**Truss clamp for stage lamps and loudspeakers**

**Who needs it and why**
- Rental firms hang lamps and loudspeakers from truss tube. They buy clamps by the hundred, often two for each lamp.
- The rigger lifts a heavy lamp overhead and needs the clamp to take the weight at once, then locks it with a free hand.

**Must fit**
- Aluminium truss tube of 38 to 51 mm outside diameter, mostly 48 to 51 mm.
- Lamp brackets up to 4 mm thick, bolted on with M10 (supplied) or with the customer's own M12. Hexagon heads are 17 and 19 mm across flats.

**Goals**
- Working load 250 kg, hanging below the tube. No permanent set at twice that, no break at five times.
- The lamp hangs plumb, with its mounting face within 85 mm of the tube's centre.
- On 48 to 51 mm tube the clamp can't lift straight off, even before it is locked.
- Locked by hand, it presses on the tube with at least 1.2 kN, so that it neither turns nor lifts.
- Locking takes under half a minute. No tools, for the tube or for the lamp.
- It takes up at most 50 mm of tube length where it grips, to fit between the truss braces.
- Mass at most 0.6 kg.

**Surroundings**
- Touring use: knocks, dust, gloves, mostly indoors, now and then rain.
- A separate safety wire backs it up and is not part of this product.

**Business**
- 30,000 a year, at a middle price. Strength comes before the last bit of cost.
- The maker is a metal shop for lighting hardware. Its saw can't cut slices shorter than 40 mm, or 55 mm from bars over 100 mm across.

# The design

## Hang first, lock second

250 kg is 2.45 kN. The clamp must take 4.9 kN without set and 12.3 kN without breaking. The weight must be carried before anything is tightened, so the locking parts stay out of its path.

| Choice | Option | Verdict |
|---|---|---|
| Layout | Two-part ring, closed with a nut | Carries nothing until closed, so the rigger holds up the lamp meanwhile |
| | Hook with a screw through its side | Pushes the tube out of its seat along the far flank; until a lamp's weight holds it there, only friction above tan 38° = 0.78 would stop that |
| | **Hook with a hinged jaw under the tube** | Carries at once; the jaw presses the tube into its seat |
| Drive | Over-centre lever | Closes to one position, but the tube's underside moves 17 mm between sizes, so it needs a screw adjustment as well |
| | **Screw and knob** | Covers all sizes and holds its setting |
| Body | Die-cast aluminium | At 160 MPa yield this spine gives way at 11.7 kN, short of 12.3 |
| | **Slice of 6061-T6 extrusion** | 240 MPa yield, 17 kN; costs more |

## A seat for every tube

The hook's inside is a V with flanks 38° from the vertical and a 17 mm radius at its root. The smallest tube has a 19 mm radius, so every size rests on the flanks. The V is centred on the fixture bolt's axis, so the lamp hangs plumb. The tube's centre is 74 mm from the mounting face for 38 mm tube and 63 mm for 51 mm.

## The spine beside the load line

The spine must pass beside the tube. It is 24 mm deep and its middle lies 41.5 mm from the load line. A 24 mm wide window for the jaw splits it into two cheeks of 10.5 mm.

- Bending: 2450 × 41.5 / (21 × 24² / 6) = 50 MPa. Pull adds 5 MPa.
- Full yielding: 240 × (21 × 24² / 4) / 41.5 = 17 kN, seven times the working load.

A 35 mm body would leave cheeks of 5.5 mm and yield fully at 9.2 kN, below the five times asked. I make it 45 mm wide, which takes the mass over 0.6 kg; the buyer has yet to agree to that. The window slants 30°, so that it breaks out with blunt edges.

## Trapping the tube before the knob is touched

The jaw turns on a pin between the cheeks. A torsion spring holds it open, with a mouth of 57 mm for the 51 mm tube. The jaw's heel then stands in the V. A large tube pushes the heel aside as it settles, which swings the finger behind it and narrows the mouth to 45 mm. Nothing holds the finger there if the clamp is lifted, and tubes under about 45 mm are not trapped at all until the knob is run down. A sprung catch must hold the jaw against opening once a 48 to 51 mm tube has seated, and let go only by hand. It has to be worked out, and adds a piece and some mass.

## Closing force from the side

The jaw's tail comes out behind the spine, where a knob on a swing bolt pushes it in. The knob thus stands to the side, away from the lamp's bolt. The bolt's angle changes as the jaw turns, so its eye turns on a second pin and its shank runs in a slot in the tail. The tail's face is a cylinder of 35.5 mm radius, which gives the washer a line of contact at every angle.

From open to a 38 mm tube the knob travels about 30 mm. M12 with its 1.75 mm pitch needs 17 turns; M8 at 1.25 mm would need 24. The lead angle is about 3°, so the thread holds itself.

At 4 N m the bolt pulls 4000 / (0.2 × 12) = 1.67 kN. It acts at least 43 mm from the jaw's pin, and the finger presses at about 40 mm or less. That gives 1.8 kN on the tube. At a firm 5 N m the pull is 2.1 kN.

The knob is 77 mm across. Fingers pushing 60 mm apart need 83 N each for 5 N m.

## Bolting on the lamp without a spanner

A channel in the foot keys the bolt's hexagon, so a wing nut is enough. Its inner step is 17.2 mm wide for M10, its outer step 19.2 mm for M12. The M10 head bears on the floor, which is 10 mm thick. An M12 head would stop on the 1 mm ledges between the steps, so a loose steel spacer, 13 x 17 x 4 mm, goes under it. It stands 0.5 mm proud of the ledges and passes the head's load to the floor. The hole is 12.7 mm. The M10 x 30 bolt stands out 20 mm; flat washer, flattened lock washer and nut take 14.5 mm, which leaves 5.5 mm for the bracket.

## Pieces, materials and processes

| Piece | Material | Process and what it asks |
|---|---|---|
| Body | Aluminium 6061-T6 | Extruded with seat, foot, channel and spring groove; one outline, rounded corners. Sawn at 55 mm, faced to 45; window milled with round corners |
| Jaw | Aluminium 6061-T6 | Extruded outline, sawn at 40 mm, faced to 23.4; sides stepped, slot and spring seat milled |
| Knob | Aluminium A380 | Die cast along its axis, with draft and cored wings; drilled and tapped |
| Swing bolt | Steel 23MnB4, class 8.8 | Ball end cold headed, thread rolled, eye drilled, hardened, zinc plated |
| Jaw spring | Stainless spring steel 301 | Coiled from 1.4 mm wire |
| M12 spacer, packed loose and not drawn | Steel | Turned from 17 mm bar, bored 13 mm, parted off at 4 mm, zinc plated |
| Two slotted spring pins 10 x 45, M12 thrust washer, M10 x 30 bolt, flat and lock washers, wing nut | Steel | Bought |

The pins grip plain drilled holes in the cheeks by their own spring, so nothing is reamed. The swing bolt is made because it needs a 10.8 mm eye and a long thread.

## Order of assembly

1. Put the M10 bolt through the foot from the throat.
2. Hold the swing bolt's eye in the window and press in its pin.
3. Seat the spring in the jaw and slide the jaw's slot down the bolt. The spring's outer end meets the spine's back, winds up and drops into its groove.
4. Press in the jaw's pin; countersinks lead it in.
5. Add thrust washer and knob, then the two M10 washers and the wing nut.
6. Pack the M12 spacer with the clamp.

## Check against the brief

| Target | Verdict |
|---|---|
| Tube 38 to 51 mm | Met: the finger reaches both, at 30° and 6° of jaw angle |
| No set at 4.9 kN | 151 MPa calculated, against 240 at yield; to be tested. With the knob at 5 N m, the swing bolt also pulls, 39 mm from the spring groove: (4900 × 41.5 + 2100 × 39) / (21 × 24² / 6) = 141 MPa, and the load's pull adds 10. I still expect local yielding at the groove's root, too little to bend the spine; if the test shows any set, the groove must be made shallower and rounder |
| No break at 12.3 kN | Spine calculated at 17 kN, or 15.5 kN with the knob at 5 N m; whole clamp with its wing nut to be tested |
| Plumb, within 85 mm | Met: on the axis, 74 mm at most |
| Trapped before locking, 48 to 51 mm | Missed: the mouth narrows to 45 mm with the tube seated, but the jaw can open again as the clamp lifts. To be tested with the catch, also with light lamps, where friction may hold the heel |
| 1.2 kN by hand | 1.8 kN calculated at 4 N m; to be tested |
| Under half a minute | To be tested: 17 turns |
| No tools | Met. The M10 head is keyed over its last 3.5 mm only; further back, a finger holds it |
| 50 mm of tube | Met: 45 mm at the tube. The knob sweeps 77 mm, but behind the spine |
| Bracket of 4 mm, M10 | Met: 5.5 mm |
| M12 fixing | Met with the spacer that comes with every clamp. The head is keyed, but without it would rest on two 1 mm ledges. The spacer's ring of 94 mm² presses on the floor with 26 MPa at the working load and 130 MPa at five times that, against 240 at yield |
| 0.6 kg | Missed: about 0.65 kg, to be weighed. The wide cheeks cost this, and narrower ones would cost strength. Can the buyer accept 0.65 kg plus the catch? |
| Gloves, knocks, dust, rain | To be tested; the blackened pins and washers are the first to rust, and need a zinc flake coating if they do |
| Middle price | Not costed; to be worked out at 30,000 a year before release. Facing wastes 10 mm of each body slice and about 17 mm of each jaw slice |

One more fault is open: on a 38 mm tube the knob's wings pass about 7 mm beyond the plane of the mounting face, and can strike the lamp or its bracket. Each wing must be shortened by more than that, and the finger force worked out again. Until then, a lamp with a wide flat base must be kept clear of them.

The model below still lacks the catch. Please don't release the clamp until it is in, the knob clears the lamp, every test named above is passed, the break test at 12.3 kN included, the cost is worked out, and the buyer has accepted the mass.

design.py (build123d, millimetres) builds the pieces and their assembly, and ends with product, the parts list, where each made piece names the folder of its shop programs. Its other words: bodies: what moves as one, the first standing still; joins: how the copies of a body hold; joints: a tree, each at 0 in the pose drawn; holds_by: the pair that keeps a setting, or hand, or load; stops: copies that meet at the end of a range; followers: pushed along until they touch; springs: their two ends; order: each copy with the way it comes from, and how far; show: about six seconds of the product at work; stands: false if it is held, hung or bolted down; mounted: what a wall, door or bench holds; comes_out: pulls right out; pushed: stays until it is moved on; carries: the load of its use; yearly: how many are made in a year; spec: the ratings, loads, sizes and flows of such a product.

FILE: design.py
"""Quick-release hook clamp for stage truss: tube 38 to 51 mm, working load 250 kg."""

from math import acos, atan2, cos, degrees, hypot, radians, sin, sqrt, tan

from build123d import *


# Body, cut from an extrusion: x from the fixture bolt's axis, z from the hook's crown
HEIGHT, SPINE_IN, SPINE_OUT = 110, 29.5, 53.5
WIDTH = 45  # leaves two cheeks of 10.5 mm, which bear over five times the working load
EDGE_R = 1.5
SEAT_R, SEAT_Z, SEAT_ANGLE = 17, 33, 38  # V for truss tube of 38 to 51 mm; half its angle
CHANNEL_Z, CHANNEL_STEP, LIP_Z = 100, 3.5, 93.5
HEX_SMALL = 17.2  # keys the M10 hexagon, 17 across flats, which bears on the channel's floor
HEX_LARGE = 19.2  # keys an M12 hexagon of 19; the ledges are no seat, so a loose 13 x 17 x 4 spacer, packed with the clamp, goes between its head and the floor
FOOT_HOLE = 12.7  # for an M10 or M12 fixture bolt
NOTCH_AT, NOTCH_D = (53.3, 42), 2.5  # groove across the spine, in which the spring hooks
JAW_PIN, SWING_PIN = (38.5, 35), (43.5, 81)
PIN_D, PIN_WALL, PIN_SLIT, PIN_LEAD, PIN_CHAMFER = 10, 2, 1, 2, 0.6  # ISO 8752, as fitted; 10.5 to 10.8 when free
PIVOT_BORE, PIVOT_MOUTH = 10.8, 12  # jaw and eye clear a free pin, and their countersinks lead it in
WINDOW_W, WINDOW_R, WINDOW_FLOOR_R = 24, 8.5, 1.5
WINDOW_TILT, WINDOW_END = 30, 25  # slanted, so that it leaves blunt edges; its end from the jaw's pin
WINDOW_FLOOR = 36  # from the jaw's pin; its edge stops the open jaw

# Jaw, cut from an extrusion: x and z from its pin
JAW_W, ARM_W, WEB_W = 23.4, 22, 18
JAW_EDGE_R, RELIEF_R = 1, 1.5
GRIP_R, GRIP_AT = 25.5, (-37.2, 15.6)  # fits a 51 mm tube
HEEL_ANGLE = -50
SADDLE_R, SADDLE_AT = 35.5, Vector(11.8, 0, 44)
SLOT_W, SLOT_ANGLE, SLOT_ROOT, SLOT_FROM = 12.6, 30, -7.5, 19  # placed from the saddle's centre
SLOT_L = 15  # short where it runs through, so that the washer bears close to the tail's root
FLARE_W, FLARE_L, FLARE_ANGLE = 12.5, 17, 14  # its ends open toward the saddle, so that no edge hooks in the thread
MOUTH_L, MOUTH_FLOOR = 20.5, 29  # long on the inner side, where it takes the bolt's eye

# Swing bolt and knob: z along the bolt
SWING_ANGLE = 28.5  # below the horizontal
M12, M12_PITCH = 12, 1.75
BOLT_L, THREAD_FROM, TIP_CHAMFER = 90, 19, 1  # shank and thread are flush, so that tail and washer slide over both
EYE_D, EYE_W = 20, 12
THRUST_WASHER = (13, 24, 2.5)  # ISO 7089 M12
KNOB_L, KNOB_PARTING, BOSS_L, BOSS_D = 40, 38.5, 23, 19
KNOB_DRAFT, KNOB_EDGE_R = 1, 1.2
KNOB_WALL, POCKET_DRAFT, POCKET_R = 3, 2.5, 0.8  # wings cored from the outer face
CORE_D, CORE_DRAFT = 9.7, 1.5  # cored tapping hole
LEAD_D, LEAD_L = 13, 14  # plain lead that passes over the bolt's shank

# Torsion spring that opens the jaw: it lies in a ring groove in the hub, with a tang in the jaw and one in the spine's groove
WIRE_D, COIL_R, COIL_PITCH, COIL_TURNS, COIL_Y = 1.4, 8.4, 1.45, 3.25, 10.2
LEG_AT, JAW_LEG, TANG_R, TANG_L = (14.6, 7.45), 1.5, 1.5, 5  # the body's tang from the jaw's pin
GROOVE_R, GROOVE_W, GROOVE_Y, TANG_HOLE, TANG_DEPTH = 8.5, 3, 4.5, 2, 7
PRELOAD = 46  # degrees that it is wound up as drawn: 135 N mm with the jaw open, 290 shut

# Fixture set
M10, M10_PITCH, HEX_BOLT_L, HEX_AF, HEX_H = 10, 1.5, 30, 17, 6.4  # DIN 933
HEX_CHAMFERS = 0.5, 1.2  # under and on top of the head
FLAT_WASHER = (10.5, 24, 2)  # BS 4320 form C
SPLIT_WASHER, SPLIT_RISE = (10.2, 16, 2.5), 1.8  # DIN 7980, partly pressed flat
NUT_H, NUT_D, NUT_TOP_D, NUT_WING_T = 10, 18, 14, 5

# Travel: a seating tube pushes the heel to 6 degrees, which narrows the mouth from 57 to 45 mm.
# The finger grips a 51 mm tube at 6 degrees and a 38 mm tube at 30; with no tube, the tail seats on the bolt's eye
JAW_RANGE, SWING_RANGE = (-8.5, 34.8), (-5, 34)
TURNS_OFF, TURNS_OPEN, TURNS_SHUT, NUT_TURNS = 26, 3, 15, 10
WORKING_LOAD, HAND_TORQUE = 2450, 5  # N on the fixture bolt, N m on the knob
GRIP_MOMENT = 1200 * 40  # N mm on the jaw: the least grip of 1.2 kN, 40 mm from its pin


def polar(centre, radius, angle):
    return (centre[0] + radius * cos(radians(angle)), centre[1] + radius * sin(radians(angle)))


def flank(x, radius):
    """A corner at x on the flank of the V."""
    return (x, SEAT_Z + (abs(x) * cos(radians(SEAT_ANGLE)) - SEAT_R) / sin(radians(SEAT_ANGLE)), radius)


def bow(centre, radius, start, end, before, after):
    """Three corners that give an arc from angle start to end; before, after: (length, radius) along its tangents."""
    turn = 90 if end > start else -90
    return [
        (*polar(polar(centre, radius, start), before[0], start - turn), before[1]),
        (*polar(centre, radius / cos(radians(end - start) / 2), (start + end) / 2), radius),
        (*polar(polar(centre, radius, end), after[0], end + turn), after[1]),
    ]


# Outlines, as corners (across, up, radius)
WALL_X = HEX_LARGE / 2
BODY_OUTLINE = [
    (-22.5, HEIGHT, 1.8), (17, HEIGHT, 12), (34.5, 99, 20),  # foot
    (SPINE_OUT, 92.5, 8), (SPINE_OUT, 25.5, 13), (-12, -18.7, 32.5),  # back and hook
    flank(-33, 2), flank(0, SEAT_R), flank(SPINE_IN, 16), (SPINE_IN, 79.5, 13),  # throat
    (WALL_X, 87.5, 4), (WALL_X, CHANNEL_Z, 0.6), (-WALL_X, CHANNEL_Z, 0.6), (-WALL_X, LIP_Z, 1.6), (-12.3, LIP_Z, 1.6),  # channel
]
JAW_OUTLINE = [
    *bow(GRIP_AT, GRIP_R, HEEL_ANGLE, 68, (4, 1.2), (7.5, 1.2)),  # heel and finger
    (-12.5, 45.2, 17), (4, 17.5, 16),  # back of the finger, its root
    (32.5, 18.5, 25), (39, 42, 25), (37.5, 51, 6), (37.5, 55.5, 3),  # inside of the tail
    *bow((SADDLE_AT.X, SADDLE_AT.Z), SADDLE_R, 12, -44, (4.2, 4), (46, 13)),  # saddle and hub
]
ARM_STEP = [(-5, 0, 0), (6, 40.5, 10.5), (45, 0, 0)]  # walls of the steps in both sides of the jaw
WEB_STEP = [(-33, 0, 0), (-3, 11, 12), (40, 14.5, 0)]
WING = [(-37.5, 0, 3), (-37.5, -12, 3), (9, -14, 13), (15, -1, 6)]  # one of two, set off to opposite sides of the hub
POCKET = [(-34.5, -3, 2), (-34.5, -9, 2), (-3, -10.5, 2), (-11, -2, 2)]
NUT_CONE = [(0, 0, 0), (NUT_D / 2, 0, 0.8), (NUT_D / 2 - 0.3, NUT_H / 2, 15), (NUT_TOP_D / 2, NUT_H, 1), (0, NUT_H, 0)]
NUT_WING = [(6, 0.5, 0), (9, 0.5, 0), (15.5, 5.5, 8), (22, 16.5, 1.2), (18, 20, 8), (13, 21.5, 1.2), (7, 10, 0), (6, 9, 0)]

# Places
JAW_AT, SWING_AT = (Vector(x, 0, z) for x, z in (JAW_PIN, SWING_PIN))
BOLT_WAY, SLOT_WAY = (Vector(1, 0, 0).rotate(Axis.Y, angle) for angle in (SWING_ANGLE, SLOT_ANGLE))
WASHER_AT = (JAW_AT + SADDLE_AT - SWING_AT).dot(BOLT_WAY) + SADDLE_R
KNOB_AT = WASHER_AT + THRUST_WASHER[2]
SPLIT_Z = HEIGHT + FLAT_WASHER[2]
NUT_Z = SPLIT_Z + SPLIT_WASHER[2] + SPLIT_RISE
WINDOW = Plane(JAW_AT, x_dir=(0, 1, 0), z_dir=Vector(1, 0, 0).rotate(Axis.Y, WINDOW_TILT)).offset(-WINDOW_FLOOR)
SLOT = Plane(SADDLE_AT, x_dir=(0, 1, 0), z_dir=SLOT_WAY)
COIL_FROM = degrees(atan2(LEG_AT[1], LEG_AT[0]) + acos(COIL_R / hypot(*LEG_AT)))
COIL_TO = COIL_FROM + 360 * COIL_TURNS
TANG_AT = polar(polar((0, 0), COIL_R, COIL_TO), JAW_LEG + TANG_R, COIL_TO + 90)
SPRING_PLACE = Pos(JAW_AT) * Pos(0, COIL_Y, 0) * Rot(90, 0, 0)
UP = (Align.CENTER, Align.CENTER, Align.MIN)


def rounded(corners):
    """A face through the corners, each with its radius."""
    face = Face(Wire.make_polygon([corner[:2] for corner in corners]))
    for x, y, radius in corners:
        if radius:
            face = face.fillet_2d(radius, [face.vertices().sort_by_distance((x, y, 0))[0]])
    return face if face.normal_at().Z > 0 else -face


def body_section():
    """The extrusion's section: the outline with the channel's ledges and the spine's groove."""
    with BuildSketch() as section:
        add(rounded(BODY_OUTLINE))
        with Locations((0, CHANNEL_Z - CHANNEL_STEP / 2)):
            Rectangle(HEX_LARGE, CHANNEL_STEP)
            Rectangle(HEX_SMALL, CHANNEL_STEP, mode=Mode.SUBTRACT)
        with Locations(NOTCH_AT):
            Circle(NOTCH_D / 2, mode=Mode.SUBTRACT)
    return section.face()


def make_body():
    with BuildPart() as body:
        extrude(Plane.XZ * rounded(BODY_OUTLINE), amount=WIDTH / 2, both=True)
        fillet(body.faces().filter_by(Axis.Y).edges(), EDGE_R)
        extrude(Plane.XZ * body_section(), amount=WIDTH / 2 - EDGE_R, both=True)
        with Locations((NOTCH_AT[0], 0, NOTCH_AT[1])):
            Cylinder(NOTCH_D / 2, WIDTH, rotation=(90, 0, 0), mode=Mode.SUBTRACT)
        with BuildSketch(Plane.XZ), Locations(JAW_PIN, SWING_PIN):
            Circle(PIN_D / 2)
        extrude(amount=WIDTH, both=True, mode=Mode.SUBTRACT)
        chamfer(body.edges().filter_by(lambda edge: edge.is_closed), PIN_CHAMFER)
        with BuildPart(mode=Mode.SUBTRACT) as window:
            with BuildSketch(WINDOW), Locations((0, -WINDOW_END)):
                RectangleRounded(WINDOW_W, HEIGHT, WINDOW_R, align=(Align.CENTER, Align.MIN))
            extrude(amount=2 * WINDOW_FLOOR)
            fillet(window.faces().sort_by(Axis(WINDOW.origin, WINDOW.z_dir))[0].edges(), WINDOW_FLOOR_R)
        with Locations((0, 0, HEIGHT)):
            Hole(FOOT_HOLE / 2, HEIGHT - CHANNEL_Z + 1)
    return body.part


def make_jaw():
    with BuildPart() as jaw:
        extrude(Plane.XZ * rounded(JAW_OUTLINE), amount=JAW_W / 2)
        fillet(jaw.faces().sort_by(Axis.Y)[0].edges(), JAW_EDGE_R)
        for wall, width in ((ARM_STEP, ARM_W), (WEB_STEP, WEB_W)):
            with BuildPart(mode=Mode.SUBTRACT) as relief:
                extrude(Plane.XZ.offset(width / 2) * rounded([*wall, (wall[-1][0], -20, 0), (wall[0][0], -20, 0)]), amount=JAW_W)
                fillet(relief.faces().sort_by(Axis.Y)[-1].edges(), RELIEF_R)
        with Locations(Plane.XZ.offset(WEB_W / 2)):
            CounterSinkHole(PIVOT_BORE / 2, PIVOT_MOUTH / 2, counter_sink_angle=90)
        mirror(about=Plane.XZ)
        with BuildSketch(Plane.XZ.offset(-GROOVE_Y)):  # the spring's seat
            Circle(GROOVE_R + GROOVE_W / 2)
            Circle(GROOVE_R - GROOVE_W / 2, mode=Mode.SUBTRACT)
        extrude(amount=-JAW_W, mode=Mode.SUBTRACT)
        with Locations(Location((TANG_AT[0], GROOVE_Y, TANG_AT[1]), (-90, 0, 0))):
            Hole(TANG_HOLE / 2, TANG_DEPTH)
        for length, floor in ((MOUTH_L, MOUTH_FLOOR), (SLOT_L, SADDLE_R + 1)):
            with BuildSketch(SLOT.offset(SLOT_FROM)), Locations((0, SLOT_ROOT + length / 2)):
                SlotOverall(length, SLOT_W, rotation=90)
            extrude(amount=floor - SLOT_FROM, mode=Mode.SUBTRACT)
        with BuildSketch(SLOT.offset(SADDLE_R)), Locations((0, SLOT_ROOT + SLOT_L / 2)):
            SlotOverall(FLARE_L, FLARE_W, rotation=90)
        extrude(amount=MOUTH_FLOOR - SADDLE_R, taper=FLARE_ANGLE, mode=Mode.SUBTRACT)
    return jaw.part


def make_swing_bolt():
    with BuildPart() as bolt:
        Sphere(EYE_D / 2)
        Box(EYE_D, EYE_W, EYE_D, mode=Mode.INTERSECT)
        Cylinder(M12 / 2, BOLT_L, align=UP)
        chamfer(bolt.edges().sort_by(Axis.Z)[-1], TIP_CHAMFER)
        with Locations(Plane.XZ.offset(EYE_W / 2), Plane.ZX.offset(EYE_W / 2)):
            CounterSinkHole(PIVOT_BORE / 2, PIVOT_MOUTH / 2, counter_sink_angle=90)
    return bolt.part


def make_knob_casting():
    with BuildPart() as knob:
        wings = Pos(0, 0, KNOB_PARTING) * rounded(WING + [(-x, -y, radius) for x, y, radius in WING])
        extrude(wings, amount=KNOB_L - KNOB_PARTING, taper=KNOB_DRAFT)
        extrude(wings, amount=KNOB_PARTING - BOSS_L, dir=(0, 0, -1), taper=KNOB_DRAFT)
        fillet(knob.faces().sort_by(Axis.Z)[0].edges() + knob.faces().sort_by(Axis.Z)[-1].edges(), KNOB_EDGE_R)
        Cone(BOSS_D / 2, BOSS_D / 2 + BOSS_L * tan(radians(KNOB_DRAFT)), BOSS_L, align=UP)
        fillet(knob.edges().filter_by(lambda edge: edge.is_closed), KNOB_EDGE_R)
        floor = BOSS_L + KNOB_WALL
        with BuildSketch(Plane.XY.offset(KNOB_L)), PolarLocations(0, 2):
            add(rounded(POCKET))
        extrude(amount=floor - KNOB_L, taper=POCKET_DRAFT, mode=Mode.SUBTRACT)
        fillet(knob.edges().filter_by_position(Axis.Z, floor - 0.1, floor + 0.1), POCKET_R)
        with BuildSketch(Plane.XZ):  # cored lead and tapping hole
            lean = tan(radians(CORE_DRAFT))
            Polygon((0, 0), (LEAD_D / 2 + LEAD_L * lean, 0), (LEAD_D / 2, LEAD_L - 2),
                    (CORE_D / 2 - (KNOB_L - LEAD_L) * lean, LEAD_L), (CORE_D / 2, KNOB_L), (0, KNOB_L), align=None)
        revolve(axis=Axis.Z, mode=Mode.SUBTRACT)
    return knob.part


def make_knob():
    with BuildPart() as knob:
        add(make_knob_casting())
        with Locations((0, 0, KNOB_L)):
            CounterSinkHole(M12 / 2, LEAD_D / 2, counter_sink_angle=90)
    return knob.part


def spring_path():
    """From the tang in the spine's groove, anticlockwise round the hub, to the tang in the jaw."""
    rise = COIL_PITCH * COIL_TURNS
    coil = Edge.make_helix(COIL_PITCH, rise, COIL_R).rotate(Axis.Z, COIL_FROM)
    leg_in = FilletPolyline((*LEG_AT, -TANG_R - TANG_L), (*LEG_AT, 0), coil @ 0, radius=TANG_R)
    leg_out = FilletPolyline(coil @ 1, (*TANG_AT, rise), (*TANG_AT, rise + TANG_R + TANG_L), radius=TANG_R)
    return Wire([*leg_in.edges(), coil, *leg_out.edges()])


def make_jaw_spring():
    path = spring_path()
    with BuildPart() as spring:
        with BuildSketch(Plane(path @ 0, z_dir=path % 0)):
            Circle(WIRE_D / 2)
        sweep(path=path)
    return spring.part


def make_washer(bore, outside, thickness):
    with BuildPart() as washer:
        Cylinder(outside / 2, thickness, align=UP)
        Hole(bore / 2)
    return washer.part


def make_split_washer():
    bore, outside, thickness = SPLIT_WASHER
    with BuildPart() as washer:
        with BuildLine():
            Helix(SPLIT_RISE * 360 / 350, SPLIT_RISE, (bore + outside) / 4)
        with BuildSketch(Plane.XZ), Locations((bore / 2, 0)):
            RectangleRounded((outside - bore) / 2, thickness, 0.3, align=(Align.MIN, Align.MIN))
        sweep(is_frenet=True)
    return washer.part


def make_spring_pin():
    with BuildPart() as pin:
        Cylinder(PIN_D / 2, WIDTH)
        chamfer(pin.edges().filter_by(GeomType.CIRCLE), PIN_LEAD, PIN_CHAMFER, reference=pin.faces().filter_by(GeomType.CYLINDER)[0])
        Hole(PIN_D / 2 - PIN_WALL)
        Box(PIN_D, PIN_SLIT, WIDTH, align=(Align.MIN, Align.CENTER, Align.CENTER), mode=Mode.SUBTRACT)
    return pin.part


def make_hex_bolt():
    corner_r = HEX_AF / sqrt(3)
    with BuildPart() as bolt:
        Cylinder(corner_r + 0.1, HEX_H, align=UP)
        for edge, size in zip(bolt.edges().filter_by(GeomType.CIRCLE).sort_by(Axis.Z), HEX_CHAMFERS):
            chamfer(edge, size)
        with BuildSketch():
            RegularPolygon(corner_r, 6)
        extrude(amount=HEX_H, mode=Mode.INTERSECT)
        with BuildSketch():
            Circle(M10 / 2)
        extrude(amount=-HEX_BOLT_L)
        chamfer(bolt.edges().sort_by(Axis.Z)[0], TIP_CHAMFER)
    return bolt.part


def make_wing_nut():
    with BuildPart() as nut:
        with BuildSketch(Plane.XZ):
            add(rounded(NUT_WING))
        extrude(amount=NUT_WING_T / 2, both=True)
        fillet([e for e in nut.edges() if abs(e.center().Y) > 1 and e.center().X > NUT_TOP_D / 2 and e.center().Z > 1], 0.8)
        mirror(about=Plane.YZ)
        with BuildSketch(Plane.XZ):
            add(rounded(NUT_CONE))
        revolve(axis=Axis.Z)
        Hole(M10 / 2)
    return nut.part


if __name__ == "__main__":
    on_bolt = Pos(SWING_AT) * Rot(0, 90 + SWING_ANGLE, 0)
    pin = make_spring_pin()
    assembly = Compound(children=[
        Location() * make_body(),  # Body-1
        Pos(JAW_AT) * make_jaw(),  # Jaw-1
        SPRING_PLACE * make_jaw_spring(),  # Jaw spring-1
        *[Pos(at) * Rot(90, 0, 0) * pin for at in (JAW_AT, SWING_AT)],  # Spring pin
        on_bolt * make_swing_bolt(),  # Swing bolt-1
        on_bolt * Pos(0, 0, WASHER_AT) * make_washer(*THRUST_WASHER),  # Thrust washer-1
        on_bolt * Pos(0, 0, KNOB_AT) * make_knob(),  # Knob-1
        Pos(0, 0, CHANNEL_Z) * Rot(180, 0, 90) * make_hex_bolt(),  # Hex bolt-1
        Pos(0, 0, HEIGHT) * make_washer(*FLAT_WASHER),  # Flat washer-1
        Pos(0, 0, SPLIT_Z) * Rot(0, 0, 90) * make_split_washer(),  # Split washer-1
        Pos(0, 0, NUT_Z) * make_wing_nut(),  # Wing nut-1
    ])

body_leg, jaw_leg = ((SPRING_PLACE * Pos(spring_path() @ end)).position for end in (0, 1))

product = {
    "name": "Quick-release truss clamp, 250 kg",
    "yearly": 30000,
    "pieces": {
        "Body": {"folder": "body", "material": "aluminium 6061-T6", "finish": "aluminium"},
        "Jaw": {"folder": "jaw", "material": "aluminium 6061-T6", "finish": "aluminium"},
        "Knob": {"folder": "knob", "material": "aluminium A380", "finish": "aluminium",
                 "threads": [{"male": False, "d": M12, "pitch": M12_PITCH, "from": [0, 0, LEAD_L], "to": [0, 0, KNOB_L]}]},
        "Swing bolt": {"folder": "swing_bolt", "material": "bolt steel 23MnB4", "finish": "zinc steel",
                       "threads": [{"male": True, "d": M12, "pitch": M12_PITCH, "from": [0, 0, THREAD_FROM], "to": [0, 0, BOLT_L]}]},
        "Jaw spring": {"folder": "jaw_spring", "material": "stainless spring steel 301", "finish": "stainless steel"},
        "Spring pin": {"bought": f"slotted spring pin ISO 8752 {PIN_D} x {WIDTH}", "material": "spring steel", "finish": "blackened steel"},
        "Thrust washer": {"bought": "ISO7089 M12", "finish": "zinc steel"},
        "Hex bolt": {"bought": "hexagon bolt DIN 933 M10 x 30, class 8.8", "material": "steel", "finish": "zinc steel",
                     "threads": [{"male": True, "d": M10, "pitch": M10_PITCH, "from": [0, 0, 0], "to": [0, 0, -HEX_BOLT_L]}]},
        "Flat washer": {"bought": "plain washer BS 4320 form C M10", "material": "steel", "finish": "blackened steel"},
        "Split washer": {"bought": "spring lock washer DIN 7980 M10", "material": "spring steel", "finish": "blackened steel"},
        "Wing nut": {"bought": "wing nut M10, American form", "material": "steel", "finish": "zinc steel",
                     "threads": [{"male": False, "d": M10, "pitch": M10_PITCH, "from": [0, 0, 0], "to": [0, 0, NUT_H]}]},
    },
    "bodies": {"frame": ["Body-1"], "jaw": ["Jaw-1"], "bolt": ["Swing bolt-1"], "knob": ["Knob-1", "Thrust washer-1"],
               "stud": ["Hex bolt-1"], "nut": ["Wing nut-1"]},
    "joins": [["Spring pin-1", "Body-1", "press"], ["Spring pin-2", "Body-1", "press"]],
    "joints": [
        {"name": "jaw", "type": "hinge", "on": "frame", "moves": "jaw", "at": JAW_AT, "axis": [0, -1, 0], "range": JAW_RANGE},
        {"name": "swing", "type": "hinge", "on": "frame", "moves": "bolt", "at": SWING_AT, "axis": [0, -1, 0], "range": SWING_RANGE, "holds_by": "hand"},
        {"name": "tighten", "type": "screw", "on": "bolt", "moves": "knob", "at": SWING_AT, "axis": -BOLT_WAY, "pitch": M12_PITCH,
         "range": [-360 * TURNS_OFF, 360 * TURNS_SHUT], "comes_out": True},
        # The channel keys the head over its last 3.5 mm, where the nut tightens; further back a finger holds it
        {"name": "stud", "type": "slide", "on": "frame", "moves": "stud", "at": [0, 0, NUT_Z], "axis": [0, 0, -1],
         "range": [0, NUT_TURNS * M10_PITCH]},
        # With no yoke under it, the nut goes 1.8 mm further than 0 and presses the split washer flat
        {"name": "fixture", "type": "screw", "on": "stud", "moves": "nut", "at": [0, 0, NUT_Z], "axis": [0, 0, 1], "pitch": M10_PITCH,
         "range": [0, 360 * NUT_TURNS], "comes_out": True},
    ],
    "stops": [{"joint": "jaw", "at": JAW_RANGE[0], "between": ["Jaw-1", "Body-1"]}],
    "followers": [
        {"joint": "jaw", "between": ["Jaw-1", "Thrust washer-1"], "toward": -1},
        {"joint": "swing", "between": ["Swing bolt-1", "Jaw-1"], "pushed": True},
        {"joint": "stud", "between": ["Wing nut-1", "Split washer-1"], "toward": 1},
    ],
    "springs": [{"copy": "Jaw spring-1", "from": ["frame", body_leg], "to": ["jaw", jaw_leg]}],

    "order": [
        {"put": ["Body-1"]},
        {"put": ["Hex bolt-1"], "from": [0, 0, -1], "travel": 32},
        {"put": ["Swing bolt-1"], "from": [1, 0, 0], "travel": 25},
        {"put": ["Spring pin-2"], "from": [0, -1, 0], "travel": 50},
        {"group": "lever", "steps": [{"put": ["Jaw-1"]}, {"put": ["Jaw spring-1"], "from": [0, 1, 0], "travel": 15}]},
        # The bolt guides the jaw in; the spring's outer tang meets the spine's back, winds up and drops into the groove
        {"put": ["@lever"], "from": BOLT_WAY, "travel": 120},
        {"put": ["Spring pin-1"], "from": [0, -1, 0], "travel": 50},
        {"put": ["Thrust washer-1"], "from": BOLT_WAY, "travel": 55},
        {"put": ["Knob-1"], "from": BOLT_WAY, "travel": 50},
        {"put": ["Flat washer-1"], "from": [0, 0, 1], "travel": 25},
        {"put": ["Split washer-1"], "from": [0, 0, 1], "travel": 25},
        {"put": ["Wing nut-1"], "from": [0, 0, 1], "travel": 20},
    ],
    "show": [
        {"move": {"tighten": -360 * TURNS_OPEN}, "seconds": 1},
        {"move": {"tighten": 360 * TURNS_SHUT}, "seconds": 3},
        {"move": {"tighten": 0}, "seconds": 2},
    ],
    "stands": False,
    "mounted": ["Body-1"],  # it hangs by its V on the truss tube, with the foot down
    "carries": [{"on": ["Hex bolt-1"], "newtons": WORKING_LOAD, "way": [0, 0, 1]}],
    "spec": {
        "grams": 650,
        "mates": [["Hex bolt-1", "M10"]],
        "loads": [{"on": "Hex bolt-1", "newtons": WORKING_LOAD, "way": [0, 0, 1]}, {"joint": "tighten", "newton_metres": HAND_TORQUE}],
        "work": [{"drive": "tighten", "by": "hand", "out": "jaw", "travel": 30, "newtons": GRIP_MOMENT}],
    },
}
